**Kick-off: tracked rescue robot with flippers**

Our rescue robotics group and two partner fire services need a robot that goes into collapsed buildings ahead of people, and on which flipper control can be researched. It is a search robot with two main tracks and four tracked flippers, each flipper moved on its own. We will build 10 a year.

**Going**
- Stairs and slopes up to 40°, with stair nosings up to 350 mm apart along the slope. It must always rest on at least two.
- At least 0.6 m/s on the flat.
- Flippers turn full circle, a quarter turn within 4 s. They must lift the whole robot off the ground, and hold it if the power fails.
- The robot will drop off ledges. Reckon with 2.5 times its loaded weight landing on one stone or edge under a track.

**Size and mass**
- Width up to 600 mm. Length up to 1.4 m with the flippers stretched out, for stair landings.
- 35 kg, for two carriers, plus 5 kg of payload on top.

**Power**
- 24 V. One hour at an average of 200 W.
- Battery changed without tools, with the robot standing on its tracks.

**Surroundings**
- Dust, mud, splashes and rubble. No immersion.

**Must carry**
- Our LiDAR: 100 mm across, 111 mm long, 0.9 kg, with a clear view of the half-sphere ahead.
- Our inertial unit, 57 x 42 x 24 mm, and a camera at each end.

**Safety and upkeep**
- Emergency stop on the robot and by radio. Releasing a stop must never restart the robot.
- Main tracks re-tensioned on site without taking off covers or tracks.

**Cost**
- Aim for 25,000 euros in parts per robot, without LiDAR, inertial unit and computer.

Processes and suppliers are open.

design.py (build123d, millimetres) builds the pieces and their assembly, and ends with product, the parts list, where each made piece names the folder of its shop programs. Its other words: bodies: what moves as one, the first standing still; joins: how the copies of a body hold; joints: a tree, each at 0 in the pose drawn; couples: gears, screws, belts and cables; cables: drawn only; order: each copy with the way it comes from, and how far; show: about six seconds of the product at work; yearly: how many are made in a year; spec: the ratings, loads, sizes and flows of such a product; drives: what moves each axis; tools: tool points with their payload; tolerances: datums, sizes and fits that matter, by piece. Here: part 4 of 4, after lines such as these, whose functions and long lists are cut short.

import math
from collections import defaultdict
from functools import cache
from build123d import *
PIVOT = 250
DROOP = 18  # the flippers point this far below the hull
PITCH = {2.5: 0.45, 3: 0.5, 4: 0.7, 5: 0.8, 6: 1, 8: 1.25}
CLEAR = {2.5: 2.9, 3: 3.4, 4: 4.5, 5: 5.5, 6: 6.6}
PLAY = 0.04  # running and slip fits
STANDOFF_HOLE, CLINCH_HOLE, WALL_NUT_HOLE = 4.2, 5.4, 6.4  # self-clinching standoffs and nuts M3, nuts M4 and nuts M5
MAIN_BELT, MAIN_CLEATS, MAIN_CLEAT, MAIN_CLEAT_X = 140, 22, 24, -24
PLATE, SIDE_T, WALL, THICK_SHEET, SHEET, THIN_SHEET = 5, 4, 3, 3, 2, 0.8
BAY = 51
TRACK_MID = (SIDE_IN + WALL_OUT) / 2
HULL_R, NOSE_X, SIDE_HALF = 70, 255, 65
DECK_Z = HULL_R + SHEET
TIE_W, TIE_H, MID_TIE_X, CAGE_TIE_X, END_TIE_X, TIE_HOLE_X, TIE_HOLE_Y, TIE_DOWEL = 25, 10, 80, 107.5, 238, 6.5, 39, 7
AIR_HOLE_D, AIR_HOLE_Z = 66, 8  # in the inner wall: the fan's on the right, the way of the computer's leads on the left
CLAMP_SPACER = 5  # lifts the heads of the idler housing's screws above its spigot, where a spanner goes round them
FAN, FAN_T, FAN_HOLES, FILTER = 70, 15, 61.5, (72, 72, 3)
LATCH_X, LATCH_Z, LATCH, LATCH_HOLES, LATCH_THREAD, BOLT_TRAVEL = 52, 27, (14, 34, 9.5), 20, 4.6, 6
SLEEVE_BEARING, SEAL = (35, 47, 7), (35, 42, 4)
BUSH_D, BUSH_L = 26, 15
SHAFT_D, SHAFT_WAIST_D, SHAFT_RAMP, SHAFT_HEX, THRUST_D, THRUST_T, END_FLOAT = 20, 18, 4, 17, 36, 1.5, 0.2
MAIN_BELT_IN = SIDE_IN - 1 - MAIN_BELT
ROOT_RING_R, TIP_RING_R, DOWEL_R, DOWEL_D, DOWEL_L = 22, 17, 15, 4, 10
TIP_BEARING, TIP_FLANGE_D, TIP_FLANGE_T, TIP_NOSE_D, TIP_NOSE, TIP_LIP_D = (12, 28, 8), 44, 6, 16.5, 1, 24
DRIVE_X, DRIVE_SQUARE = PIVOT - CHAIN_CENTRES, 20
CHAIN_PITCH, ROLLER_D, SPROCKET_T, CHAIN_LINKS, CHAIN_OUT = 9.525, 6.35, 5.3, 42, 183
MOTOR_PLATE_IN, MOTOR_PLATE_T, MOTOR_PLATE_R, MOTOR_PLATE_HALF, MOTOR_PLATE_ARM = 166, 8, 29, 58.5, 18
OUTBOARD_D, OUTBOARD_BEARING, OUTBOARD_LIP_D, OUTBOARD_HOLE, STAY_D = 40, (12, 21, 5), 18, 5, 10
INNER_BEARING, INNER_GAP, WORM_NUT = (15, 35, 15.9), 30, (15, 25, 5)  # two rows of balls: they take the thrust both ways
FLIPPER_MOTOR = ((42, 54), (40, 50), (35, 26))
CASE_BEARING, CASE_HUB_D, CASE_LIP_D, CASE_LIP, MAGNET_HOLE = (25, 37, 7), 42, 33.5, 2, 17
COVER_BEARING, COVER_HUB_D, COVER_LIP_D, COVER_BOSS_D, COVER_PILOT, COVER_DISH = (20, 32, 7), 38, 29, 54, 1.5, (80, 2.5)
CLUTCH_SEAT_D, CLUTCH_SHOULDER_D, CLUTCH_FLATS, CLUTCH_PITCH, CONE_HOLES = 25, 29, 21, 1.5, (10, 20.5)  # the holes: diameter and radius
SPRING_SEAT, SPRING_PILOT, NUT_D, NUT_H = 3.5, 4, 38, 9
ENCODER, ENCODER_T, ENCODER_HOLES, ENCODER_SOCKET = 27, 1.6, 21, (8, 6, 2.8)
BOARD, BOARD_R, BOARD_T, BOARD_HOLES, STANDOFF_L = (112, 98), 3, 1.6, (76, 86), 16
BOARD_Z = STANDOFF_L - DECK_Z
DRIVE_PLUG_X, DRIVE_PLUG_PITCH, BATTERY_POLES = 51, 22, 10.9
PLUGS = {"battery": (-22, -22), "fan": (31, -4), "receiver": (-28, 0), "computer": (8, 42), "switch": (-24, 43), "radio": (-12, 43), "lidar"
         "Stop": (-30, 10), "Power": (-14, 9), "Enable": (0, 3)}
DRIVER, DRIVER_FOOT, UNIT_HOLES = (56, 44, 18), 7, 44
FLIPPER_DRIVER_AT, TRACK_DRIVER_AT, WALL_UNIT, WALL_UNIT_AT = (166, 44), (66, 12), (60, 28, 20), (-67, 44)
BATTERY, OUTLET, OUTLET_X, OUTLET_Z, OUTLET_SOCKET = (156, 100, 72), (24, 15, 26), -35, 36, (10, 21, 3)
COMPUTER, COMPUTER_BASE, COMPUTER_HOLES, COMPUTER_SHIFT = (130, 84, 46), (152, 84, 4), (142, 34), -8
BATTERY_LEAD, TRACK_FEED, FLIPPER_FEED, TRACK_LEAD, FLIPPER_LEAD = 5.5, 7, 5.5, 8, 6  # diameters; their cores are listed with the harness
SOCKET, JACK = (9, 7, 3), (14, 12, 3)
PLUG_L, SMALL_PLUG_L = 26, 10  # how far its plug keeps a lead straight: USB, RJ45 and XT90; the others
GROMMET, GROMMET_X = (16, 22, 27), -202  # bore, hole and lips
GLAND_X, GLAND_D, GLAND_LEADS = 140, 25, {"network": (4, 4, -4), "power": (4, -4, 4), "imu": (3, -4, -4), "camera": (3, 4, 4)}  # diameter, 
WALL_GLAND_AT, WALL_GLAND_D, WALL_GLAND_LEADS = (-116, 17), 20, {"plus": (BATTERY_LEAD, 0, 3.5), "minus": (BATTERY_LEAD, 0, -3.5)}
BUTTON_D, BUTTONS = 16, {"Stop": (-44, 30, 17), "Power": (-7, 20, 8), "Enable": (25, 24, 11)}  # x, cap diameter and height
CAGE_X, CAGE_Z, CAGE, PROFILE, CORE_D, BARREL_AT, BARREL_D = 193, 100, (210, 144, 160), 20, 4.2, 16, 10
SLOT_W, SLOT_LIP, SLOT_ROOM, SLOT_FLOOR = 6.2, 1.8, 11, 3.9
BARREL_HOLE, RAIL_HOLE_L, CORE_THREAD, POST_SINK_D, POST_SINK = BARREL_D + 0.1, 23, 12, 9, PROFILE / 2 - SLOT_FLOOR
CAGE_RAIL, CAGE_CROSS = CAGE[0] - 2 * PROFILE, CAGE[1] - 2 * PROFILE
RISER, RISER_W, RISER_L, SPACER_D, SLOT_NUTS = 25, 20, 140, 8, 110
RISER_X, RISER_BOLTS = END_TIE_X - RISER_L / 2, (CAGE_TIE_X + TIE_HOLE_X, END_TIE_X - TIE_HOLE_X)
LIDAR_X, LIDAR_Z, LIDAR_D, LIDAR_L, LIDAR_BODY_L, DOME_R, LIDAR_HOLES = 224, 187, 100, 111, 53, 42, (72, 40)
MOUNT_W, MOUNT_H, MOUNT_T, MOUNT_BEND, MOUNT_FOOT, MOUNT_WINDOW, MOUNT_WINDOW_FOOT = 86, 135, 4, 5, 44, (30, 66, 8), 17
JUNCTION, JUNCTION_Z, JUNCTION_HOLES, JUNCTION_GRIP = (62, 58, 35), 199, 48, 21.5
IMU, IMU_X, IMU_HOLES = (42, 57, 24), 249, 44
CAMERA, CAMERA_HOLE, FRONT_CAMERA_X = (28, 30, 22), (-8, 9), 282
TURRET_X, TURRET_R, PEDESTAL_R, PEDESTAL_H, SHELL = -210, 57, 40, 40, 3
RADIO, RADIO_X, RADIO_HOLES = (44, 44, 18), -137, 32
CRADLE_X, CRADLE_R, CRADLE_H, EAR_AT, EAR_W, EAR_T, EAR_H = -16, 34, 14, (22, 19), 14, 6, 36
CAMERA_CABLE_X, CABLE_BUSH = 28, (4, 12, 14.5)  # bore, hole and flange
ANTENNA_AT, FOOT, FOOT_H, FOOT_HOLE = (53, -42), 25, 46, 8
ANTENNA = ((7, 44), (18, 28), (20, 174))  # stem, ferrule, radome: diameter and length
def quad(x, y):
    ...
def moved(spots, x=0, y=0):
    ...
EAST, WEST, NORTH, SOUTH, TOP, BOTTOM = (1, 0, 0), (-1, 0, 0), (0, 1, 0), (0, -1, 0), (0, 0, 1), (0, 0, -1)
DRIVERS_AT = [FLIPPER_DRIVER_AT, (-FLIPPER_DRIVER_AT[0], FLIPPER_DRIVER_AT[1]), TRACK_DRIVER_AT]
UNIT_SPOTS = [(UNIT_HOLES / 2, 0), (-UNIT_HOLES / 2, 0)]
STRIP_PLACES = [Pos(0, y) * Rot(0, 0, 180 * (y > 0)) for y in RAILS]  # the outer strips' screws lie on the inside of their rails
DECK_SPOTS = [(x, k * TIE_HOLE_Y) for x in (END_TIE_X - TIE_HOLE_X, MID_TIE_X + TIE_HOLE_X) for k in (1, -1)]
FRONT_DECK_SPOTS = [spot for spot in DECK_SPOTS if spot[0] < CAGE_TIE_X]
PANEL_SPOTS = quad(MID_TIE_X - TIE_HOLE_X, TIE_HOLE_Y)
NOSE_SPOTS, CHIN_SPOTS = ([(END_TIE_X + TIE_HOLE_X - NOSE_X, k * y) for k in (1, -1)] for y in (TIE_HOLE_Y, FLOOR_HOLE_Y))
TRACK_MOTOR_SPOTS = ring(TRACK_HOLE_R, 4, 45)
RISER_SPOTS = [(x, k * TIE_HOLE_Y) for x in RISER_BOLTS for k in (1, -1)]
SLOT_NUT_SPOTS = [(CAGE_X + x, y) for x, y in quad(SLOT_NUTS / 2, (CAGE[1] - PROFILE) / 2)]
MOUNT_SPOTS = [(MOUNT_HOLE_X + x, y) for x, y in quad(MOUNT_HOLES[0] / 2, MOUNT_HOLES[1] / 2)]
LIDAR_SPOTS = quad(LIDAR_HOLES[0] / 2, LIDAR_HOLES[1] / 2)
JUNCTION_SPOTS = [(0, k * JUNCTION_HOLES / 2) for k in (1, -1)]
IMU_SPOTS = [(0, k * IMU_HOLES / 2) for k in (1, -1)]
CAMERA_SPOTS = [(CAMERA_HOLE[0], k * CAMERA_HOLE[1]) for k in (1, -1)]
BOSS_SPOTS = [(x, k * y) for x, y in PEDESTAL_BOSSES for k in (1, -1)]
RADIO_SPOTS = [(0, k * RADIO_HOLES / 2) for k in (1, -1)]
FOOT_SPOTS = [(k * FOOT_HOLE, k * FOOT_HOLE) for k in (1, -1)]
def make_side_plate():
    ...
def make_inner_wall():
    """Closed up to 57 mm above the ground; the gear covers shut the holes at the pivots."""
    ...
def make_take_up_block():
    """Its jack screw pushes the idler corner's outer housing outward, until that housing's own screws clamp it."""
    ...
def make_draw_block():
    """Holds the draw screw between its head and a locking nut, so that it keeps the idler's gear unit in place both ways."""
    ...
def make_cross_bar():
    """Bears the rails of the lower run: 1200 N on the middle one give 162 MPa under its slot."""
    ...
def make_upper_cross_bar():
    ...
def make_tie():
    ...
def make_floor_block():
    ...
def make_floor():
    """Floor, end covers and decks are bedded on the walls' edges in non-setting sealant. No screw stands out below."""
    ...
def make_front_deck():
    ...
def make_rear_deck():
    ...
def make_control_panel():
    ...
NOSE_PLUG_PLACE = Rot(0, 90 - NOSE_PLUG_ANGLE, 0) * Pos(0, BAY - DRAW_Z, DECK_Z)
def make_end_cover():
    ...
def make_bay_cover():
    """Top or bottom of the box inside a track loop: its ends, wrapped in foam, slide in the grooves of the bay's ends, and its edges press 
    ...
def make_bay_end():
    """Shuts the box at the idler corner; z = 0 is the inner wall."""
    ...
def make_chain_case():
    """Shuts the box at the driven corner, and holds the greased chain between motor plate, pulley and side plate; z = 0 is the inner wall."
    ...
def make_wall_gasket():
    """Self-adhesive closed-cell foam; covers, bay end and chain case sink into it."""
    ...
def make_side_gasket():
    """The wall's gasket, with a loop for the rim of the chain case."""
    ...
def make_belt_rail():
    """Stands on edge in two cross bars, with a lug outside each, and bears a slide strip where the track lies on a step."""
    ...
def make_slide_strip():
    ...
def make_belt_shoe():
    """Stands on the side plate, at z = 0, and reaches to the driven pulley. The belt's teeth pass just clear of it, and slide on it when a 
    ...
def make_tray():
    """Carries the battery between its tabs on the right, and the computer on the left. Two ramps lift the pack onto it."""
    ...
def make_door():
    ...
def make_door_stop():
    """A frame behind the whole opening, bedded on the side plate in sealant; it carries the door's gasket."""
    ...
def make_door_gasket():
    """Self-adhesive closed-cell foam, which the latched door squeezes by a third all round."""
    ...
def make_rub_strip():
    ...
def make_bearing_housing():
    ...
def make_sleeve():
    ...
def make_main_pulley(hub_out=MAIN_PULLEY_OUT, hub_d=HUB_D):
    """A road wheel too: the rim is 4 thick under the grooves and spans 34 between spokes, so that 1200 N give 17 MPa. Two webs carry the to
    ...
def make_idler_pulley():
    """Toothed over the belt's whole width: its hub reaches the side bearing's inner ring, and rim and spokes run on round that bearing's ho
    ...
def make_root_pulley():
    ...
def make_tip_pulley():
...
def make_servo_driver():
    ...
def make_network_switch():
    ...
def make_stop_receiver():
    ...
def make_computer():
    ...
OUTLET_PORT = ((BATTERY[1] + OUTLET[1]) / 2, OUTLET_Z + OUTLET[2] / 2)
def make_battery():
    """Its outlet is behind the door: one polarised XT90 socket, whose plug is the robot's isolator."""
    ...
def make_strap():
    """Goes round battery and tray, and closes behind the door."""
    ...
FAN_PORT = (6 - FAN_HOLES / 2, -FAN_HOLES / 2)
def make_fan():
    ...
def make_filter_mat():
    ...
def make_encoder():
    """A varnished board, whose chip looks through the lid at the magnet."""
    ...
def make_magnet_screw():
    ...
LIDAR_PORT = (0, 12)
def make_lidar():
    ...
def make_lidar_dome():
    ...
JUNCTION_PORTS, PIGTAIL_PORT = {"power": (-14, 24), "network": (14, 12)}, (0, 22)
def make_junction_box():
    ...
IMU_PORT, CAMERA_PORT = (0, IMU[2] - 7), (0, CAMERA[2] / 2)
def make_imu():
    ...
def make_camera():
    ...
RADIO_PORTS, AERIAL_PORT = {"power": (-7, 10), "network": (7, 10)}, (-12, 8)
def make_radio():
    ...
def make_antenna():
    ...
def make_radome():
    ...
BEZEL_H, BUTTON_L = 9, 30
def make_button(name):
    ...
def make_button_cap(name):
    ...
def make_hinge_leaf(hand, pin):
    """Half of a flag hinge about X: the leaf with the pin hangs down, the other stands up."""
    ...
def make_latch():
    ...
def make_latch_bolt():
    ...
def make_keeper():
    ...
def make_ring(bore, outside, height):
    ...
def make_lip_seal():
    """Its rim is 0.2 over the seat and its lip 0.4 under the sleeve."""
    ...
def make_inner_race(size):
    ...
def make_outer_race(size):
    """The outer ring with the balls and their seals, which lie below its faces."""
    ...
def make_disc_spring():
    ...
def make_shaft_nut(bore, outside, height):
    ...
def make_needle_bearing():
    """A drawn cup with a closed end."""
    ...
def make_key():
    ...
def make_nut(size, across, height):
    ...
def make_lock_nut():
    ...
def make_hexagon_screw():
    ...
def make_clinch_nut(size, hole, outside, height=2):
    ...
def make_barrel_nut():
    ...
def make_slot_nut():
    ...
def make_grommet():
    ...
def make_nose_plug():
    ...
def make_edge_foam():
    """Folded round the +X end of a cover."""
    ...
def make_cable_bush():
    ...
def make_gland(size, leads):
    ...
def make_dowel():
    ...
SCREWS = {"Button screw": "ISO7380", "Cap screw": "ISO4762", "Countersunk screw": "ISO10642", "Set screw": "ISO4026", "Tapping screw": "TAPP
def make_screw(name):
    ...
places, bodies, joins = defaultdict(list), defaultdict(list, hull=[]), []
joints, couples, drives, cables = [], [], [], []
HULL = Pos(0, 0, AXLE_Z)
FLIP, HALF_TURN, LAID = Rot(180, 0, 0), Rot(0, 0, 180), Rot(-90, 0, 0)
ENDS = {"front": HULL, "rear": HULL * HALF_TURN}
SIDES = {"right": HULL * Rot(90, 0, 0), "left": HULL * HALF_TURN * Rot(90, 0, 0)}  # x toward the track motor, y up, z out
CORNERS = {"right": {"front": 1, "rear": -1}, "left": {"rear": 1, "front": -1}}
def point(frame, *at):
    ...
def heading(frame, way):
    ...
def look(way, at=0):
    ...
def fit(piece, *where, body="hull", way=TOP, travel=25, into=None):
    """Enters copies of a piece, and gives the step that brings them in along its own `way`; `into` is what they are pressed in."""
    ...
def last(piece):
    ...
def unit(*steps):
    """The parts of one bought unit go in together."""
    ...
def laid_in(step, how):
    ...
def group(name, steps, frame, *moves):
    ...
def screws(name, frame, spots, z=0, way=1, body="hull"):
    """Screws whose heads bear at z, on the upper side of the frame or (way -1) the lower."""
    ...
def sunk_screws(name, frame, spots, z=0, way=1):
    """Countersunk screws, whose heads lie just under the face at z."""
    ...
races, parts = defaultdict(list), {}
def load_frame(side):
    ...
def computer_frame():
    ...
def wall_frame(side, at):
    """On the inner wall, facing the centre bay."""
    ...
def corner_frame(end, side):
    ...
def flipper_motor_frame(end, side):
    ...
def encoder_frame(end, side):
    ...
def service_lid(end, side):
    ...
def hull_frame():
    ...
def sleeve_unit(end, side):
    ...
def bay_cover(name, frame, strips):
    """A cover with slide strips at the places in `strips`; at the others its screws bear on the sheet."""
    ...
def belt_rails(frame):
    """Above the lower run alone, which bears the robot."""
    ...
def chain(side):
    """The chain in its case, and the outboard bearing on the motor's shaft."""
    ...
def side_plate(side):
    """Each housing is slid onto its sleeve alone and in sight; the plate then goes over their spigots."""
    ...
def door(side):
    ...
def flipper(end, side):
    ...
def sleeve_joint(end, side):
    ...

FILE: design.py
def track(side):
    frame, (driven, idle) = SIDES[side], CORNERS[side]
    steps = [step for end in CORNERS[side] for step in sleeve_unit(end, side)]
    middle = MAIN_BELT_IN + MAIN_BELT / 2
    belt_place = SIDES["right"] * Pos(-PIVOT, 0, middle if side == "right" else -middle)
    # The belt slides on with the idler corner drawn in
    steps += [*chain(side), *bay_cover(f"{side} upper", frame, STRIP_PLACES[1:2]),
              belt_rails(frame * HALF_TURN), *bay_cover(f"{side} lower", frame * HALF_TURN, STRIP_PLACES),
              fit("Main belt", belt_place, travel=200) | {"from": heading(frame, TOP)}, *side_plate(side)]
    if side == "right":
        steps += [fit("Battery", load_frame(side), way=SOUTH, travel=140), laid_in(fit("Battery strap", load_frame(side)), "threaded")]
        joins.extend(["Battery strap-1", held, "tie"] for held in ("Battery-1", "Tray-1"))  # it closes by hook and loop
    steps += door(side)
    for end in CORNERS[side]:
        joints.append({"name": sleeve_joint(end, side), "type": "hinge", "on": "hull", "moves": f"{end} {side} sleeve",
                       "at": point(corner_frame(end, side), 0, 0, TRACK_MID), "axis": NORTH})
        steps += flipper(end, side)

    motor, near, far = parts[f"{side} track motor"], parts[f"{driven} {side} sleeve"], parts[f"{idle} {side} sleeve"]
    joints.append({"name": f"{side} track motor", "type": "hinge", "on": "hull", "moves": f"{side} track motor", "at": point(frame, DRIVE_X, 0, CHAIN_OUT), "axis": NORTH})
    couples.extend([
        {"follows": f"{side} track motor", "drive": f"{side} track", "between": [motor["Motor sprocket"], near["Sleeve sprocket"]], "belt": last("Chain")},
        {"follows": f"{side} idler", "drive": f"{side} track", "between": [far["Idler pulley"], near["Main pulley"]], "belt": last("Main belt")}])
    # 0.48 N m x 28 x 0.85 x 1.5 x 0.95 gives 16.3 N m at 95 rpm, or 0.8 m/s over the cleats.
    # On a slope of 45 degrees robot and payload take 12.8, the slide strips 2.1, and seals and bushes 0.7
    drives.append({"joint": f"{side} track", "by": [motor["Track motor"], motor["Track motor shaft"]], "rated": 16, "peak": 25, "speed": 570, "brake": True})
    return steps


def nose(end):
    cover = ENDS[end] * Pos(NOSE_X, 0)
    return [*[step for side in SIDES for step in service_lid(end, side)],
            fit("End cover", cover, way=EAST, travel=100), screws("Button screw M4x10", cover, NOSE_SPOTS, DECK_Z),
            sunk_screws("Countersunk screw M3x10", cover, CHIN_SPOTS, -DECK_Z, -1), fit("Nose plug", cover * NOSE_PLUG_PLACE, into=last("End cover"))]


DECK = HULL * Pos(0, 0, HULL_R)

TURRET = HULL * Pos(TURRET_X, 0, DECK_Z)
RADIO_FRAME = HULL * Pos(RADIO_X, 0, DECK_Z)
CRADLE = TURRET * Pos(CRADLE_X, 0, PEDESTAL_H + PLATE)
REAR_CAMERA = CRADLE * Pos(0, 0, SHELL) * HALF_TURN
FRONT_CAMERA = HULL * Pos(FRONT_CAMERA_X, 0, CAGE_Z - THICK_SHEET) * FLIP
MAST = TURRET * Pos(*ANTENNA_AT, PEDESTAL_H + PLATE + FOOT_H)
IMU_FRAME = HULL * Pos(IMU_X, 0, CAGE_Z)
LIDAR = HULL * Pos(0, 0, LIDAR_Z) * look(EAST, LIDAR_X + CLAMP_SPACER)  # on four spacers, which bring the dome's centre into the cage's front face
JUNCTION_FRAME = HULL * Pos(LIDAR_X - MOUNT_T, 0, JUNCTION_Z) * look(WEST)


def control_panel():
    steps = [fit("Control panel", DECK)]
    for name, (x, _, _) in BUTTONS.items():
        steps += [unit(fit(f"{name} button", DECK * Pos(x, 0, SHEET), travel=40), fit(f"{name} button cap", DECK * Pos(x, 0, SHEET + BEZEL_H))),
                  fit("Panel nut", DECK * Pos(x, 0) * FLIP, travel=35)]
    return [*group("control panel", steps, DECK, (0, 0, 50)), screws("Button screw M4x10", DECK, PANEL_SPOTS, SHEET)]


def turret():
    deck = [fit("Rear deck", DECK), fit("Grommet", DECK * Pos(GROMMET_X, 0)),
            fit("Radio", RADIO_FRAME), screws("Button screw M3x8", RADIO_FRAME, RADIO_SPOTS, -SHEET, -1),
            fit("Pedestal", TURRET, travel=40), screws("Tapping screw 3.5x13", TURRET, BOSS_SPOTS, -SHEET, -1)]
    top = [fit("Turret plate", TURRET * Pos(0, 0, PEDESTAL_H)),
           fit("Cable bush", TURRET * Pos(CAMERA_CABLE_X, 0, PEDESTAL_H + PLATE), into="Turret plate-1"),
           fit("Cable bush", TURRET * Pos(*ANTENNA_AT, PEDESTAL_H) * FLIP, into="Turret plate-1"), fit("Camera cradle", CRADLE), fit("Camera", REAR_CAMERA),
           screws("Button screw M3x12", REAR_CAMERA, CAMERA_SPOTS, -SHELL - PLATE, -1),
           fit("Antenna foot", MAST * Pos(0, 0, -FOOT_H)), screws("Button screw M3x10", MAST, FOOT_SPOTS, -FOOT_H - PLATE, -1)]
    return [*group("rear deck", deck, DECK, (0, 0, 40)), screws("Button screw M4x10", DECK * HALF_TURN, DECK_SPOTS, SHEET),
            *group("turret top", top, DECK, (0, 0, 30)), screws("Tapping screw 3.5x13", TURRET, BOSS_SPOTS, PEDESTAL_H + PLATE),
            unit(fit("Antenna", MAST), fit("Radome", MAST * Pos(0, 0, ANTENNA[0][1] + ANTENNA[1][1])))]


def cage():
    centre = HULL * Pos(CAGE_X, 0, CAGE_Z + CAGE[2] / 2)
    x, y, z = ((size - PROFILE) / 2 for size in CAGE)
    floor = HULL * Pos(0, 0, CAGE_Z - THICK_SHEET)

    def rails(level):
        steps = []
        for k in (1, -1):
            rail = centre * Pos(0, k * y, level * z) * Rot(0, 90, 0)
            fitted = [fit("Cage rail", rail), fit("Barrel nut", *[rail * Pos(0, 0, at) for _, at in BARREL_SPOTS], way=NORTH)]
            for e in (1, -1) if level < 0 else ():
                fitted.append(fit("Slot nut", centre * Pos(e * SLOT_NUTS / 2, k * y, SLOT_LIP - CAGE[2] / 2), way=(e, 0, 0), travel=40))
            steps += [*group(f"rail {level} {k}", fitted, centre, (0, 30 * k, 0)),
                      *[screws("Cap screw M5x35", rail, [(0, 0)], e * (CAGE[0] / 2 - POST_SINK), e) for e in (1, -1)]]
        return steps

    frame = [fit("Cage post", *[centre * Pos(u, v) * Rot(0, 0, 180 * (u < 0)) for u, v in quad(x, y)])]
    for u, level in quad(x, 1):
        cross_piece = centre * Pos(u, 0, level * z) * Rot(90, 0, 0)
        steps = [fit("Cage cross piece", cross_piece), *[screws("Button screw M5x10", cross_piece, [(0, 0)], e * (CAGE_CROSS / 2 + SLOT_LIP), e) for e in (1, -1)]]
        frame += group(f"cross piece {u:.0f} {level}", steps, centre, (0, 0, 30 * level))
    plate = [fit("Cage floor", floor), fit("Clinch nut", *[floor * Pos(LIDAR_X + u, v) * FLIP for u, v in MOUNT_SPOTS], into="Cage floor-1")]
    frame += [*rails(-1), *group("cage floor", plate, floor, (0, 0, -25)), screws("Button screw M5x8", floor, SLOT_NUT_SPOTS, way=-1),
              fit("IMU", IMU_FRAME), screws("Button screw M3x8", IMU_FRAME, IMU_SPOTS, -THICK_SHEET, -1),
              fit("Camera", FRONT_CAMERA), screws("Button screw M3x8", FRONT_CAMERA, CAMERA_SPOTS, -THICK_SHEET, -1)]
    deck = [fit("Front deck", DECK), fit("Gland", DECK * Pos(GLAND_X, 0, SHEET)), fit("Gland nut", DECK * Pos(GLAND_X, 0) * FLIP)]
    lidar = [fit("LiDAR mount", HULL * Pos(LIDAR_X, 0, CAGE_Z)), fit("Clamp spacer", *[LIDAR * Pos(u, v, -CLAMP_SPACER) for u, v in LIDAR_SPOTS]),
             unit(fit("LiDAR", LIDAR), fit("LiDAR dome", LIDAR * Pos(0, 0, LIDAR_BODY_L))),
             screws("Button screw M4x16", LIDAR, LIDAR_SPOTS, -CLAMP_SPACER - MOUNT_T, -1)]
    return [*group("front deck", deck, DECK, (0, 0, 30)), screws("Button screw M4x10", DECK, FRONT_DECK_SPOTS, SHEET),
            fit("Riser", *[HULL * Pos(RISER_X, k * TIE_HOLE_Y, DECK_Z + RISER / 2) for k in (1, -1)]),
            fit("Spacer", *[HULL * Pos(u, v, DECK_Z + SHEET) for u, v in RISER_SPOTS]), *group("cage", frame, HULL, (0, 0, 40)),
            screws("Button screw M4x35", HULL, RISER_SPOTS, CAGE_Z), *group("lidar", lidar, HULL, (-62, 0, 0), (0, 0, 5), (-5, 0, 0), (0, 0, 165)),
            screws("Button screw M4x10", HULL, moved(MOUNT_SPOTS, LIDAR_X), CAGE_Z + MOUNT_T),
            fit("Junction box", JUNCTION_FRAME, way=NORTH, travel=100), screws("Cap screw M3x25", JUNCTION_FRAME, JUNCTION_SPOTS, JUNCTION_GRIP), *rails(1)]


order = [*hull_frame(), *track("right"), *track("left"), *nose("front"), *nose("rear"), *control_panel(), *turret(), *cage()]


# ======== Harness

def port(frame, way, at, spot=(0, 0), plug_l=0):
    """The mouth of a socket, whose z points along the lead, and the length of the plug in it."""
    return frame * look(way, at + SOCKET[2]) * Pos(spot), plug_l


def plug(x, y, plug_l=SMALL_PLUG_L):
    return HULL * Pos(x, y, BOARD_Z + BOARD_T), plug_l


def lead(d, start, end, *corners, finish="black rubber", turn=Location()):
    """Runs straight out of both plugs and from corner to corner, in bends of a little over three diameters."""
    radius = 3.2 * d
    first, final = ([mouth, mouth * Pos(0, 0, plug_l + radius + 2)] for mouth, plug_l in (start, end))
    way = [(turn * place).position for place in (*first, *[HULL * Pos(corner) for corner in corners], *final[::-1])]
    runs = [(b - a).normalized() for a, b in zip(way, way[1:])]
    marks = [(way[0], runs[0])]
    for corner, before, after in zip(way[1:], runs, runs[1:]):
        setback = radius * math.tan(math.radians(before.get_angle(after)) / 2)
        marks += [(corner - before * setback, before), (corner + after * setback, after)] if setback > 0.5 else []
    marks.append((way[-1], runs[-1]))
    cables.append({"d": d, "finish": finish, "through": [["hull", [round(v, 2) for v in at], [round(v, 3) for v in run]] for at, run in marks]})


def gripped(at, way, reach):
    """Two corners that keep a lead straight where a gland or bush holds it."""
    return [Vector(at) + Vector(way) * k * reach for k in (-1, 1)]


def in_gland(name):
    _, x, y = GLAND_LEADS[name]
    return gripped((GLAND_X + x, y, DECK_Z), BOTTOM, 23)


def in_wall_gland(name):
    _, x, z = WALL_GLAND_LEADS[name]
    return gripped((WALL_GLAND_AT[0] + x, -BAY - 1, WALL_GLAND_AT[1] + z), NORTH, 27)


def in_bush():
    return gripped((TURRET_X + CAMERA_CABLE_X, 0, DECK_Z + PEDESTAL_H + PLATE / 2), BOTTOM, 16.5)


def driver(side, at):
    return {name: port(wall_frame(side, at), TOP, DRIVER[2], spot) for name, spot in DRIVER_PORTS.items()}


def drive_leads(turn):
    """One end's flipper drives with the track drive of one side; the others are these turned half round."""
    track_driver, near, far = driver("right", TRACK_DRIVER_AT), driver("right", DRIVERS_AT[0]), driver("left", DRIVERS_AT[1])
    track_motor = {name: port(SIDES["right"] * Pos(DRIVE_X, 0, MOTOR_PLATE_IN), BOTTOM, TRACK_MOTOR_L, spot) for name, spot in TRACK_MOTOR_PORTS.items()}
    motor = {side: port(flipper_motor_frame("front", side), NORTH, FLIPPER_MOTOR[1][0] / 2 - 1, FLIPPER_MOTOR_PORT) for side in SIDES}
    encoder = {side: port(encoder_frame("front", side), NORTH, ENCODER / 2, (0, ENCODER_SOCKET[2] / 2)) for side in SIDES}
    lead(TRACK_FEED, plug(DRIVE_PLUG_X, -DRIVE_PLUG_PITCH), track_driver["power"], (65, -7, -1), finish=RED, turn=turn)
    lead(FLIPPER_FEED, plug(DRIVE_PLUG_X, 0), near["power"], (86, 2, 5), finish=RED, turn=turn)
    lead(FLIPPER_FEED, plug(DRIVE_PLUG_X, DRIVE_PLUG_PITCH), far["power"], (60, 20, -14), (104, 15, 13), finish=RED, turn=turn)
    lead(TRACK_LEAD, track_driver["motor"], track_motor["motor"], (104, 1, -2), turn=turn)
    lead(3, track_driver["encoder"], track_motor["encoder"], (86, -14, 10), finish=GREY, turn=turn)
    lead(FLIPPER_LEAD, near["motor"], motor["right"], (154, -10, 26), turn=turn)
    lead(FLIPPER_LEAD, far["motor"], motor["left"], (130, 11, 16), turn=turn)
    for unit_driver, side, y in ((near, "right", -3), (far, "left", 3)):  # the loop between the gear cases pays out as the service lid is drawn
        lead(3, unit_driver["encoder"], encoder[side], (196, y, 44), (200, y, -6), (224, y, -6), (228, y, 32), finish=GREY, turn=turn)
    lead(3, track_driver["bus out"], near["bus in"], (97, -18, 35), finish=VIOLET, turn=turn)
    lead(3, near["bus out"], far["bus in"], (152, -7, 56), finish=VIOLET, turn=turn)


def hull_leads():
    computer = {name: port(computer_frame(), NORTH, COMPUTER[1] / 2, spot, PLUG_L) for name, spot in COMPUTER_PORTS.items()}
    switch = {name: port(wall_frame("left", WALL_UNIT_AT), TOP, WALL_UNIT[2], spot, PLUG_L) for name, spot in SWITCH_JACKS.items()}
    receiver = {name: port(wall_frame("right", WALL_UNIT_AT), TOP, WALL_UNIT[2], spot) for name, spot in RECEIVER_PORTS.items()}
    junction = {name: port(JUNCTION_FRAME, SOUTH, JUNCTION[0] / 2, spot, PLUG_L if name == "network" else SMALL_PLUG_L) for name, spot in JUNCTION_PORTS.items()}
    radio = {name: port(RADIO_FRAME, WEST, RADIO[0] / 2, spot) for name, spot in RADIO_PORTS.items()}
    button = {name: port(DECK * Pos(x, 0, SHEET), BOTTOM, BUTTON_L) for name, (x, _, _) in BUTTONS.items()}
    front_camera, rear_camera = (port(frame, WEST, CAMERA[0] / 2, CAMERA_PORT) for frame in (FRONT_CAMERA, REAR_CAMERA))
    plus, minus = (port(load_frame("right"), WEST, OUTLET[0] / 2 - OUTLET_X, (OUTLET_PORT[0], OUTLET_PORT[1] + k * BATTERY_POLES / 2), PLUG_L) for k in (1, -1))
    aerial = {name: (MAST * Pos(x, 0, -10) * FLIP, FOOT_H) for name, x in (("radio", 1), ("receiver", -1))}
    fan = port(wall_frame("right", (0, AIR_HOLE_Z)), TOP, FAN_T - SOCKET[2], FAN_PORT)
    x, y = PLUGS["battery"]
    lead(BATTERY_LEAD, plus, plug(x + BATTERY_POLES / 2, y, PLUG_L), *in_wall_gland("plus"), (-45, -20, 14), finish=RED)
    lead(BATTERY_LEAD, minus, plug(x - BATTERY_POLES / 2, y, PLUG_L), *in_wall_gland("minus"))
    lead(3, button["Stop"], plug(*PLUGS["Stop"]), finish=RED)
    lead(4, button["Power"], plug(*PLUGS["Power"]), finish=RED)
    lead(3, button["Enable"], plug(*PLUGS["Enable"]), finish=RED)
    lead(4, receiver["stop"], plug(*PLUGS["receiver"]), finish=RED)
    lead(2, fan, plug(*PLUGS["fan"]), finish=RED)
    lead(4, computer["power"], plug(*PLUGS["computer"]), finish=RED)
    lead(3, computer["front bus"], driver("right", TRACK_DRIVER_AT)["bus in"], finish=VIOLET)
    lead(3, computer["rear bus"], driver("left", TRACK_DRIVER_AT)["bus in"], (-42, 22, 7), finish=VIOLET)
    lead(4, computer["network"], switch["computer"], (47, -11, 27), finish=BLUE)
    lead(3, port(wall_frame("left", WALL_UNIT_AT), TOP, WALL_UNIT[2], SWITCH_POWER), plug(*PLUGS["switch"]), (43, 24, 11), finish=RED)
    lead(4, junction["network"], switch["lidar"], (175, -8, 125), *in_gland("network"), (115, -11, 45))
    lead(4, junction["power"], plug(*PLUGS["lidar"]), (150, 8, 122), *in_gland("power"))
    lead(3, port(IMU_FRAME, WEST, IMU[0] / 2, IMU_PORT, PLUG_L), computer["imu"], (160, 0, 116), (140, -5, 112), *in_gland("imu"), (64, 31, 23))
    lead(3, front_camera, computer["front camera"], (175, 4, 86), *in_gland("camera"), (58, 14, -4))
    lead(4, rear_camera, computer["rear camera"], *in_bush(), (-208, -2, 65), (-185, 2, 60), (-38, 28, 25))
    lead(3, radio["power"], plug(*PLUGS["radio"]), (-192, 5, 80), (-212, 1, 67), (-68, -31, 15), finish=RED)
    lead(3, radio["network"], switch["radio"], (-202, -6, 80), (-200, -3, 49), (-83, -6, 35), (-50, -14, 18), (22, -23, 24), finish=BLUE)
    lead(2, port(RADIO_FRAME, TOP, RADIO[2], AERIAL_PORT), aerial["radio"], (-156, -29, 99))
    lead(2, receiver["aerial"], aerial["receiver"], (-208, 5, 48), (-203, -3, 83), (-159, -14, 95))
    lead(5, port(LIDAR, NORTH, LIDAR_D / 2 - 1, LIDAR_PORT), port(JUNCTION_FRAME, NORTH, JUNCTION[0] / 2, PIGTAIL_PORT), (216, 0, 256))


# Rails, all from the 24 V 15 Ah pack (60 A, and 100 A for 10 s), through its 70 A fuse, its XT90 plug and two silicone leads of 6 mm2 to the power board:
#   drives 24 V, 39 A with all six at their ratings and 55 A at their peaks: a 70 A relay, then a fuse for each driver,
#     20 A on 2 x 2.5 mm2 for a track and 10 A on 2 x 1 mm2 for a flipper; the drivers lose 3 to 6 W each into the inner walls
#   logic 24 V 4 A: 7.5 A fuse and the power button with its lamp; computer, LiDAR, stop circuit and the six brakes
#   12 V 2 A, from a converter on the logic rail: radio, stop receiver and fan
#   5 V 2 A, likewise: network switch; the computer's USB feeds the IMU and both cameras
# Plugs that are alike on the power board have the same pins: JST VH 2 for 24 V, PH 2 for 12 V, PH 3 for 5 V, VH 3 for the power button,
# and in the stop circuit XH 2 for each driver, XH 3 for the stop button, XH 4 for the enable button and XH 5 for the receiver.
# Each motor takes phases (2.5 mm2 for a track, 1 mm2 for a flipper), Hall sensors and brake from its own driver in one lead; the encoders
# have a lead of their own to that driver. The three drivers of each end hang on one CAN bus of the computer.
# Stop button and stop receiver lie in series. The enable button, or the receiver's start contact beside it, pulls in a relay that holds itself:
# no stop resets by itself, and the operator clears a radio stop or a lost link with the start key of the transmitter.
# That circuit feeds the drivers' safe torque off and the brakes, by a second pair in each feed, and precharges the drives' rail through a resistor
# and a resettable fuse. A timer closes the drive relay 0.2 s later whatever that rail's voltage, so that a shorted driver blows its own fuse
# and the other five run on. A stop takes away torque and drops the brakes whatever that relay does, and the relay opens unloaded;
# what the motors still give back passes a diode into the pack. A driver that stays on the bus after a stop tells the computer of a welded contact.
RED, GREY, VIOLET, BLUE = "red rubber", "grey rubber", "#6a3fa0 rubber", "blue rubber"
drive_leads(Location())
drive_leads(HALF_TURN)
hull_leads()

if __name__ == "__main__":
    def copies(name, piece):
        return [place * piece for place in places[name]]

    assembly = Compound(children=[
        *copies("Floor", make_floor()),  # Floor
        *copies("Standoff", make_ring(3, STANDOFF_HOLE, STANDOFF_L)),  # Standoff
        *copies("Floor block", make_floor_block()),  # Floor block
        *copies("Tie", make_tie()),  # Tie
        *copies("Power board", make_power_board()),  # Power board
        *copies("Inner wall", make_inner_wall()),  # Inner wall
        *copies("Wall nut", make_clinch_nut(5, WALL_NUT_HOLE, 8.7)),  # Wall nut
        *copies("Wall gasket", make_wall_gasket()),  # Wall gasket
        *copies("Side gasket", make_side_gasket()),  # Side gasket
        *copies("Bay end", make_bay_end()),  # Bay end
        *copies("Take-up block", make_take_up_block()),  # Take-up block
        *copies("Draw block", make_draw_block()),  # Draw block
        *copies("Lock nut", make_lock_nut()),  # Lock nut
        *copies("Guide bush", make_guide_bush()),  # Guide bush
        *copies("Clamp spacer", make_ring(CLEAR[4], SPACER_D, CLAMP_SPACER)),  # Clamp spacer
        *copies("Hexagon screw", make_hexagon_screw()),  # Hexagon screw
        *copies("Bearing housing", make_bearing_housing()),  # Bearing housing
        *copies("Sleeve bearing outer ring", make_outer_race(SLEEVE_BEARING)),  # Sleeve bearing outer ring
        *copies("Sleeve bearing inner ring", make_inner_race(SLEEVE_BEARING)),  # Sleeve bearing inner ring
        *copies("Lip seal", make_lip_seal()),  # Lip seal
        *copies("Servo driver", make_servo_driver()),  # Servo driver
        *copies("Stop receiver", make_stop_receiver()),  # Stop receiver
        *copies("Cross bar", make_cross_bar()),  # Cross bar
        *copies("Upper cross bar", make_upper_cross_bar()),  # Upper cross bar
        *copies("Tray", make_tray()),  # Tray
        *copies("Wall gland", make_gland(WALL_GLAND_D, WALL_GLAND_LEADS)),  # Wall gland
        *copies("Wall gland nut", make_nut(WALL_GLAND_D, 26, 6)),  # Wall gland nut
        *copies("Stay", make_stay()),  # Stay
        *copies("Track motor", make_track_motor()),  # Track motor
        *copies("Track motor shaft", make_track_motor_shaft()),  # Track motor shaft
        *copies("Motor plate", make_motor_plate()),  # Motor plate
        *copies("Motor sprocket", make_motor_sprocket()),  # Motor sprocket
        *copies("Gear case", make_gear_case()),  # Gear case
        *copies("Idler gear case", make_idler_gear_case()),  # Idler gear case
        *copies("Gear cover", make_gear_cover()),  # Gear cover
        *copies("Idler gear cover", make_idler_gear_cover()),  # Idler gear cover
        *copies("Service lid", make_service_lid()),  # Service lid
        *copies("Case bearing outer ring", make_outer_race(CASE_BEARING)),  # Case bearing outer ring
        *copies("Case bearing inner ring", make_inner_race(CASE_BEARING)),  # Case bearing inner ring
        *copies("Cover bearing outer ring", make_outer_race(COVER_BEARING)),  # Cover bearing outer ring
        *copies("Cover bearing inner ring", make_inner_race(COVER_BEARING)),  # Cover bearing inner ring
        *copies("Dowel", make_dowel()),  # Dowel
        *copies("Inner worm bearing outer ring", make_outer_race(INNER_BEARING)),  # Inner worm bearing outer ring
        *copies("Inner worm bearing inner ring", make_inner_race(INNER_BEARING)),  # Inner worm bearing inner ring
        *copies("Worm", make_worm()),  # Worm
        *copies("Needle bearing", make_needle_bearing()),  # Needle bearing
        *copies("Worm nut", make_shaft_nut(*WORM_NUT)),  # Worm nut
        *copies("Bearing retainer", make_bearing_retainer()),  # Bearing retainer
        *copies("Flipper motor", make_flipper_motor()),  # Flipper motor
        *copies("Flipper motor shaft", make_flipper_motor_shaft()),  # Flipper motor shaft
        *copies("Network switch", make_network_switch()),  # Network switch
        *copies("Clinch nut", make_clinch_nut(4, CLINCH_HOLE, 7.9)),  # Clinch nut
        *copies("Computer", make_computer()),  # Computer
        *copies("Sleeve", make_sleeve()),  # Sleeve
        *copies("Bush", make_ring(SHAFT_D + PLAY, BUSH_D + PLAY, BUSH_L)),  # Bush
        *copies("Key", make_key()),  # Key
        *copies("Main pulley", make_main_pulley()),  # Main pulley
        *copies("Sleeve sprocket", make_sleeve_sprocket()),  # Sleeve sprocket
        *copies("Clutch hub", make_clutch_hub()),  # Clutch hub
        *copies("Worm wheel", make_worm_wheel()),  # Worm wheel
        *copies("Pressure ring", make_pressure_ring()),  # Pressure ring
        *copies("Disc spring", make_disc_spring()),  # Disc spring
        *copies("Clutch nut", make_shaft_nut(CLUTCH_SEAT_D, NUT_D, NUT_H)),  # Clutch nut
        *copies("Thrust washer", make_ring(SHAFT_D + 0.1, THRUST_D, THRUST_T)),  # Thrust washer
        *copies("Idler pulley", make_idler_pulley()),  # Idler pulley
        *copies("Belt shoe", make_belt_shoe()),  # Belt shoe
        *copies("Belt rail", make_belt_rail()),  # Belt rail
        *copies("Bay cover", make_bay_cover()),  # Bay cover
        *copies("Edge foam", make_edge_foam()),  # Edge foam
        *copies("Slide strip", make_slide_strip()),  # Slide strip
        *copies("Chain case", make_chain_case()),  # Chain case
        *copies("Chain", make_chain()),  # Chain
        *copies("Main belt", make_main_belt()),  # Main belt
        *copies("Side plate", make_side_plate()),  # Side plate
        *copies("Outboard housing", make_outboard_housing()),  # Outboard housing
        *copies("Outboard bearing outer ring", make_outer_race(OUTBOARD_BEARING)),  # Outboard bearing outer ring
        *copies("Outboard bearing inner ring", make_inner_race(OUTBOARD_BEARING)),  # Outboard bearing inner ring
        *copies("Door stop", make_door_stop()),  # Door stop
        *copies("Door gasket", make_door_gasket()),  # Door gasket
        *copies("Battery", make_battery()),  # Battery
        *copies("Battery strap", make_strap()),  # Battery strap
        *copies("Door", make_door()),  # Door
        *copies("Door nut", make_clinch_nut(3, STANDOFF_HOLE, 6.3, 1.5)),  # Door nut
        *copies("Right hinge flag", make_hinge_leaf(1, False)),  # Right hinge flag
        *copies("Right hinge pin", make_hinge_leaf(1, True)),  # Right hinge pin
        *copies("Latch", make_latch()),  # Latch
        *copies("Latch bolt", make_latch_bolt()),  # Latch bolt
        *copies("Left hinge flag", make_hinge_leaf(-1, False)),  # Left hinge flag
        *copies("Left hinge pin", make_hinge_leaf(-1, True)),  # Left hinge pin
        *copies("Fan", make_fan()),  # Fan
        *copies("Filter mat", make_filter_mat()),  # Filter mat
        *copies("Keeper", make_keeper()),  # Keeper
        *copies("Rub strip", make_rub_strip()),  # Rub strip
        *copies("Inner plate", make_inner_plate()),  # Inner plate
        *copies("Belt guide", make_belt_guide()),  # Belt guide
        *copies("Tip flange", make_tip_flange()),  # Tip flange
        *copies("Tip axle", make_tip_axle()),  # Tip axle

        *copies("Tip pulley", make_tip_pulley()),  # Tip pulley
        *copies("Tip bearing outer ring", make_outer_race(TIP_BEARING)),  # Tip bearing outer ring
        *copies("Tip bearing inner ring", make_inner_race(TIP_BEARING)),  # Tip bearing inner ring
        *copies("Outer plate", make_outer_plate()),  # Outer plate
        *copies("Shaft flange", make_shaft_flange()),  # Shaft flange
        *copies("Flipper shaft", make_flipper_shaft()),  # Flipper shaft
        *copies("Root pulley", make_root_pulley()),  # Root pulley
        *copies("Flipper belt", make_flipper_belt()),  # Flipper belt
        *copies("Magnet screw", make_magnet_screw()),  # Magnet screw
        *copies("Encoder", make_encoder()),  # Encoder
        *copies("End cover", make_end_cover()),  # End cover
        *copies("Nose plug", make_nose_plug()),  # Nose plug
        *copies("Control panel", make_control_panel()),  # Control panel
        *copies("Stop button", make_button("Stop")),  # Stop button
        *copies("Stop button cap", make_button_cap("Stop")),  # Stop button cap
        *copies("Panel nut", make_nut(BUTTON_D, 19, 3)),  # Panel nut
        *copies("Power button", make_button("Power")),  # Power button
        *copies("Power button cap", make_button_cap("Power")),  # Power button cap
        *copies("Enable button", make_button("Enable")),  # Enable button
        *copies("Enable button cap", make_button_cap("Enable")),  # Enable button cap
        *copies("Rear deck", make_rear_deck()),  # Rear deck
        *copies("Grommet", make_grommet()),  # Grommet
        *copies("Radio", make_radio()),  # Radio
        *copies("Pedestal", make_pedestal()),  # Pedestal
        *copies("Turret plate", make_turret_plate()),  # Turret plate
        *copies("Cable bush", make_cable_bush()),  # Cable bush
        *copies("Camera cradle", make_camera_cradle()),  # Camera cradle
        *copies("Camera", make_camera()),  # Camera
        *copies("Antenna foot", make_antenna_foot()),  # Antenna foot
        *copies("Antenna", make_antenna()),  # Antenna
        *copies("Radome", make_radome()),  # Radome
        *copies("Cage post", make_cage_post()),  # Cage post
        *copies("Cage cross piece", make_cage_cross_piece()),  # Cage cross piece
        *copies("Cage floor", make_cage_floor()),  # Cage floor
        *copies("Cage rail", make_cage_rail()),  # Cage rail
        *copies("Barrel nut", make_barrel_nut()),  # Barrel nut
        *copies("Slot nut", make_slot_nut()),  # Slot nut
        *copies("IMU", make_imu()),  # IMU
        *copies("Front deck", make_front_deck()),  # Front deck
        *copies("Gland", make_gland(GLAND_D, GLAND_LEADS)),  # Gland
        *copies("Gland nut", make_nut(GLAND_D, 32, 6)),  # Gland nut
        *copies("LiDAR mount", make_lidar_mount()),  # LiDAR mount
        *copies("LiDAR", make_lidar()),  # LiDAR
        *copies("LiDAR dome", make_lidar_dome()),  # LiDAR dome
        *copies("Riser", make_riser()),  # Riser
        *copies("Spacer", make_ring(CLEAR[4], SPACER_D, RISER - SHEET)),  # Spacer
        *copies("Junction box", make_junction_box()),  # Junction box
        *copies("Countersunk screw M3x8", make_screw("Countersunk screw M3x8")),  # Countersunk screw M3x8
        *copies("Countersunk screw M3x10", make_screw("Countersunk screw M3x10")),  # Countersunk screw M3x10
        *copies("Countersunk screw M4x12", make_screw("Countersunk screw M4x12")),  # Countersunk screw M4x12
        *copies("Set screw M4x6", make_screw("Set screw M4x6")),  # Set screw M4x6
        *copies("Set screw M4x20", make_screw("Set screw M4x20")),  # Set screw M4x20
        *copies("Set screw M5x16", make_screw("Set screw M5x16")),  # Set screw M5x16
        *copies("Cap screw M3x25", make_screw("Cap screw M3x25")),  # Cap screw M3x25
        *copies("Cap screw M4x12", make_screw("Cap screw M4x12")),  # Cap screw M4x12
        *copies("Cap screw M4x20", make_screw("Cap screw M4x20")),  # Cap screw M4x20
        *copies("Cap screw M5x35", make_screw("Cap screw M5x35")),  # Cap screw M5x35
        *copies("Button screw M2.5x4", make_screw("Button screw M2.5x4")),  # Button screw M2.5x4
        *copies("Button screw M3x6", make_screw("Button screw M3x6")),  # Button screw M3x6
        *copies("Button screw M3x8", make_screw("Button screw M3x8")),  # Button screw M3x8
        *copies("Button screw M3x10", make_screw("Button screw M3x10")),  # Button screw M3x10
        *copies("Button screw M3x12", make_screw("Button screw M3x12")),  # Button screw M3x12
        *copies("Button screw M3x20", make_screw("Button screw M3x20")),  # Button screw M3x20
        *copies("Button screw M4x8", make_screw("Button screw M4x8")),  # Button screw M4x8
        *copies("Button screw M4x10", make_screw("Button screw M4x10")),  # Button screw M4x10
        *copies("Button screw M4x12", make_screw("Button screw M4x12")),  # Button screw M4x12
        *copies("Button screw M4x16", make_screw("Button screw M4x16")),  # Button screw M4x16
        *copies("Button screw M4x25", make_screw("Button screw M4x25")),  # Button screw M4x25
        *copies("Button screw M4x35", make_screw("Button screw M4x35")),  # Button screw M4x35
        *copies("Button screw M5x8", make_screw("Button screw M5x8")),  # Button screw M5x8
        *copies("Button screw M5x10", make_screw("Button screw M5x10")),  # Button screw M5x10
        *copies("Button screw M5x12", make_screw("Button screw M5x12")),  # Button screw M5x12
        *copies("Button screw M5x16", make_screw("Button screw M5x16")),  # Button screw M5x16
        *copies("Tapping screw 3.5x12", make_screw("Tapping screw 3.5x12")),  # Tapping screw 3.5x12
        *copies("Tapping screw 3.5x13", make_screw("Tapping screw 3.5x13")),  # Tapping screw 3.5x13
    ])

# ======== Product

AL, HARD_AL, BENT_AL, PROFILE_AL = "aluminium 6061-T6", "aluminium 7075-T6", "aluminium 5052-H32", "aluminium 6063-T6"
BLACK, BRIGHT, NYLON = "#232629 anodised", "aluminium", "black plastic"
MADE = {
    (AL, BLACK): ["Side plate", "Inner wall", "Door", "Cage floor", "Take-up block"],
    (AL, BRIGHT): ["Cross bar", "Tie", "Floor block", "Bearing housing", "Tip flange", "Motor plate", "Outboard housing", "Stay", "Gear case",
                   "Idler gear case", "Gear cover", "Idler gear cover", "Bearing retainer", "Turret plate", "Antenna foot", "Door stop", "Upper cross bar", "Draw block"],
    (BENT_AL, BLACK): ["Front deck", "Rear deck", "End cover", "LiDAR mount"],
    (BENT_AL, BRIGHT): ["Control panel", "Tray", "Rub strip", "Service lid"],
    (PROFILE_AL, BRIGHT): ["Cage post", "Cage rail", "Cage cross piece"],
    (PROFILE_AL, BLACK): ["Riser"],
    (HARD_AL, BLACK): ["Outer plate", "Inner plate", "Floor", "Bay cover"],
    (HARD_AL, BRIGHT): ["Sleeve", "Flipper shaft", "Shaft flange", "Tip axle", "Belt rail", "Sleeve sprocket"],
    ("alloy steel 42CrMo4", "blackened steel"): ["Clutch hub", "Pressure ring"],
    ("steel C45", "blackened steel"): ["Motor sprocket", "Guide bush"],
    ("acetal (POM)", "black plastic"): ["Belt guide", "Belt shoe"],
    ("HDPE", "black plastic"): ["Slide strip"],
    ("PA12", NYLON): ["Main pulley", "Idler pulley", "Root pulley", "Tip pulley", "Bay end", "Chain case", "Pedestal", "Camera cradle"],
    ("foam", "black rubber"): ["Wall gasket", "Side gasket", "Door gasket"],
    ("FR4", "green plastic"): ["Power board"]}


def bought(name, material, finish, grams=None, **more):
    return {"bought": name, "material": material, "finish": finish, **({"grams": grams} if grams else {}), **more}


def holes(d, spots, z0, z1):
    return [{"male": False, "d": d, "pitch": PITCH[d], "from": [x, y, z0], "to": [x, y, z1]} for x, y in spots]


def thread(male, d, pitch, z0, z1):
    return [{"male": male, "d": d, "pitch": pitch, "from": [0, 0, z0], "to": [0, 0, z1]}]


TRACK_GEARMOTOR = "brushless gear motor 24 V 200 W 4000 rpm with 28:1 planetary gearhead, brake and 500-count encoder"
FLIPPER_GEARMOTOR = "brushless gear motor 24 V 100 W 4000 rpm with 21:1 planetary gearhead, brake and Hall sensors"
LIDAR_UNIT, ANTENNA_UNIT, LATCH_UNIT = "hemispherical 32-beam LiDAR 24 V 13 W", "dual-band fibreglass antenna 868 MHz and 5 GHz on a spring stem", "slam latch with its own spring"
BUTTON_UNITS = {"Stop": ("latching emergency stop button 16 mm 24 V 5 A", "#d8323c plastic"), "Power": ("lit latching push button 16 mm 24 V 10 A", "#2ee6b0 plastic"),
                "Enable": ("momentary push button 16 mm 24 V 5 A", "#c8703c plastic")}
BEARINGS = {"Sleeve": ("sealed ball bearing 6807-2RS 35 x 47 x 7", 29), "Tip": ("BEARING 6001", 21), "Outboard": ("BEARING 6801", 6),
            "Case": ("sealed ball bearing 6805-2RS 25 x 37 x 7", 22), "Cover": ("sealed ball bearing 6804-2RS 20 x 32 x 7", 18),
            "Inner worm": ("sealed double-row angular contact ball bearing 3202-2RS 15 x 35 x 15.9", 66)}

pieces = {name: {"folder": name.lower().replace(" ", "_").replace("-", "_"), "material": material, "finish": finish} for (material, finish), names in MADE.items() for name in names}
pieces |= {name: {"bought": f"{SCREWS[kind]} {size}", "finish": "stainless steel"} for name in places for kind, _, size in [name.rpartition(" ")] if kind in SCREWS}
pieces |= {f"{name} bearing {race} ring": bought(kind, "steel", "steel", grams * share)
           for name, (kind, grams) in BEARINGS.items() for race, share in (("inner", 0.25), ("outer", 0.75))}
pieces |= {f"{hand} hinge {leaf}": bought(f"flag hinge 20 mm, {hand.lower()} hand", "stainless steel", "stainless steel") for hand in ("Left", "Right") for leaf in ("flag", "pin")}
for name, (kind, colour) in BUTTON_UNITS.items():
    pieces[f"{name} button"] = bought(kind, "plastic", "black plastic", 20, threads=thread(True, BUTTON_D, 1, 0, -12))
    pieces[f"{name} button cap"] = bought(kind, "plastic", colour, 5)
pieces |= {
    "Main belt": bought("endless toothed belt 140 T10/1440 with fabric-faced teeth and 22 bonded cleats", "rubber", "#26282a rubber", 1900),
    "Flipper belt": bought("endless toothed belt 32 T10/1040 with fabric-faced teeth and 16 bonded cleats", "rubber", "#26282a rubber", 330),
    "Chain": bought("roller chain 06B-1, 42 links, 13.5 over the pins and 14.5 over the connecting link", "steel", "steel", 165),
    "Worm": bought("ground worm module 2, one start, of a worm gear set with 50 mm centres", "hardened steel", "steel",
                   threads=thread(True, WORM_NUT[0], 1, WORM_END, WORM_SEAT_END)),
    "Worm wheel": bought("throated worm wheel module 2, 38 teeth, CuAl10Fe5Ni5, of a worm gear set with 50 mm centres", "bronze", "bronze", 235),
    "Worm nut": bought("shaft nut KM 2, M15 x 1", "steel", "steel", threads=thread(False, WORM_NUT[0], 1, 0, WORM_NUT[2])),
    "Needle bearing": bought("drawn cup needle bearing BK1010 10 x 14 x 10", "steel", "steel", 4.5),
    "Bush": bought("self-lubricating polymer plain bearing 20 x 26 x 15", "acetal (POM)", "#d9d2a8 plastic"),
    "Track motor": bought(TRACK_GEARMOTOR, "steel", "#3a3d42 paint", 1550, threads=holes(5, TRACK_MOTOR_SPOTS, 0, -10)),
    "Track motor shaft": bought(TRACK_GEARMOTOR, "steel", "steel", 60),
    "Flipper motor": bought(FLIPPER_GEARMOTOR, "steel", "#3a3d42 paint", 815),
    "Flipper motor shaft": bought(FLIPPER_GEARMOTOR, "steel", "steel", 15),
    "Servo driver": bought("CAN servo driver 24 V 15 A, 30 A peak, with safe torque off and brake output", "aluminium", "#27508c paint", 70),
    "Network switch": bought("Ethernet switch 5 V 2 W", "aluminium", "grey paint", 45, threads=holes(3, UNIT_SPOTS, 0, 8)),
    "Stop receiver": bought("radio stop receiver 868 MHz 12 V 1 W with safety contact 5 A, momentary start contact 5 A and aerial socket", "plastic", "yellow plastic", 40,
                            threads=holes(3, UNIT_SPOTS, 0, 8)),
    "Computer": bought("industrial computer 24 V 35 W with CAN", "aluminium", "dark grey paint", 750),
    "Battery": bought("lithium battery pack 24 V 15 Ah 60 A, 100 A for 10 s, with protection board, 70 A fuse and thermistor", "plastic", "#c9ccd0 plastic", 2300),
    "Battery strap": bought("hook-and-loop strap 38 mm", "fabric", "black fabric", 18),
    "Fan": bought("fan 70 x 70 x 15, 12 V 2 W", "plastic", "black plastic", 45),
    "Filter mat": bought("washable filter mat G3 72 x 72 x 3", "foam", "black fabric"),
    "Encoder": bought("absolute magnetic encoder 14 bit 5 V", "plastic", "green plastic", 6),
    "Magnet screw": bought("encoder magnet screw M6x12", "stainless steel", "stainless steel", threads=thread(True, 6, 1, 0, -12)),
    "LiDAR": bought(LIDAR_UNIT, "aluminium", "aluminium", 720, threads=holes(4, LIDAR_SPOTS, 0, 8)),
    "LiDAR dome": bought(LIDAR_UNIT, "plastic", "black plastic", 180),
    "Junction box": bought("LiDAR interface box 24 V", "plastic", "black plastic", 90),
    "IMU": bought("inertial measurement unit 5 V USB", "aluminium", "#2a2a2a paint", 55, threads=holes(3, IMU_SPOTS, 0, 8)),
    "Camera": bought("USB camera 5 V 1 W with fixed lead", "aluminium", "#5a5f66 paint", 35, threads=holes(3, CAMERA_SPOTS, 0, 8)),
    "Radio": bought("5 GHz radio 12 V 4 W", "aluminium", "grey paint", 55, threads=holes(3, RADIO_SPOTS, 0, 8)),
    "Antenna": bought(ANTENNA_UNIT, "brass", "chrome", 50, threads=thread(True, 8, 1.25, 0, -10)),
    "Radome": bought(ANTENNA_UNIT, "plastic", "#b9b8b2 plastic", 40),
    "Latch": bought(LATCH_UNIT, "stainless steel", "stainless steel", threads=holes(3, [(0, LATCH_HOLES / 2), (0, -LATCH_HOLES / 2)], 0, LATCH_THREAD)),
    "Latch bolt": bought(LATCH_UNIT, "stainless steel", "stainless steel"),
    "Keeper": bought("latch keeper 30 mm", "stainless steel", "stainless steel"),
    "Lip seal": bought("shaft seal 35 x 42 x 4", "rubber NBR", "black rubber"),
    "Thrust washer": bought("polymer thrust washer 20 x 36 x 1.5", "acetal (POM)", "#d9d2a8 plastic"),
    "Disc spring": bought("disc spring DIN 2093 C 56, 56 x 28.5 x 1.5, 2.7 kN", "spring steel", "blackened steel"),
    "Clutch nut": bought("shaft nut KMK 5, M25 x 1.5, with locking screw", "steel", "steel", threads=thread(False, CLUTCH_SEAT_D, CLUTCH_PITCH, 0, NUT_H)),
    "Key": bought("parallel key DIN 6885 10 x 6 x 70", "steel", "steel"),
    "Panel nut": bought("panel nut M16 x 1", "brass", "nickel", threads=thread(False, BUTTON_D, 1, 0, 3)),
    "Barrel nut": bought("barrel nut M5, 10 x 19", "steel", "blackened steel", threads=thread(False, 5, 0.8, -BARREL_D / 2, BARREL_D / 2)),
    "Slot nut": bought("slot nut M5 for slot 6", "steel", "zinc steel", threads=thread(False, 5, 0.8, -1.3, 2.8)),
    "Spacer": bought("spacer 8 x 4.5 x 23", "aluminium", "aluminium"),
    "Gland": bought("split cable gland M25 x 1.5 with insert for four leads", "plastic", "black plastic", threads=thread(True, GLAND_D, 1.5, 0, -10)),
    "Gland nut": bought("split lock nut M25 x 1.5", "plastic", "black plastic", threads=thread(False, GLAND_D, 1.5, 0, 6)),
    "Wall gland": bought("split cable gland M20 x 1.5 with insert for two leads", "plastic", "black plastic", threads=thread(True, WALL_GLAND_D, 1.5, 0, -10)),
    "Wall gland nut": bought("split lock nut M20 x 1.5", "plastic", "black plastic", threads=thread(False, WALL_GLAND_D, 1.5, 0, 6)),
    "Cable bush": bought("ribbed split cable bush 4 x 12", "rubber", "black rubber"),
    "Grommet": bought("rubber grommet 16 x 22", "rubber", "black rubber"),
    "Nose plug": bought("rubber blanking plug for a hole of 8 in 2 mm sheet", "rubber", "black rubber"),
    "Edge foam": bought("self-adhesive EPDM foam tape 10 x 1.5", "foam", "black rubber"),
    "Clamp spacer": bought("spacer 8 x 4.5 x 5", "stainless steel", "stainless steel"),
    "Button screw M5x16": {"bought": "ISO7380 M5x16", "finish": "zinc steel"},  # class 10.9, for the belt shoes
    "Hexagon screw": {"bought": "ISO4017 M4x16", "finish": "stainless steel"},
    "Lock nut": {"bought": "ISO10511 M4"}, "Door nut": {"bought": "CLINCH M3"},
    "Dowel": {"bought": f"ISO2338 {DOWEL_D}x{DOWEL_L}"}, "Clinch nut": {"bought": "CLINCH M4"}, "Wall nut": {"bought": "CLINCH M5"},
    "Standoff": {"bought": f"STANDOFF M3x{STANDOFF_L}"}}


def pose(front, rear, left, right):
    """The flippers' angles above the hull's plane, and how far each track has run."""
    return {**{f"{end} {side} flipper": DROOP + angle for end, angle in (("front", front), ("rear", rear)) for side in SIDES}, "left track": left, "right track": right}


product = {
    "name": "Tracked rescue robot with four flippers",
    "yearly": 10,
    "pieces": pieces,
    "bodies": bodies,
    "joins": joins,
    "joints": joints,
    "couples": couples,
    "drives": drives,
    "cables": cables,
    "order": order,
    "tolerances": {"together": [["Outer plate", "Shaft flange"]]},
    "tools": [{"on": "Cage floor-1", "at": point(HULL, RISER_X, 0, CAGE_Z), "payload_kg": 5}],
    "show": [{"move": pose(45, -DROOP, 240, 240), "seconds": 2}, {"move": pose(165, 60, 480, 0), "seconds": 2}, {"move": pose(-DROOP, -DROOP, 720, 240), "seconds": 2}],
    "spec": {"grams": 35000, "volts": 24, "watts": 200, "run_hours": 1},
}
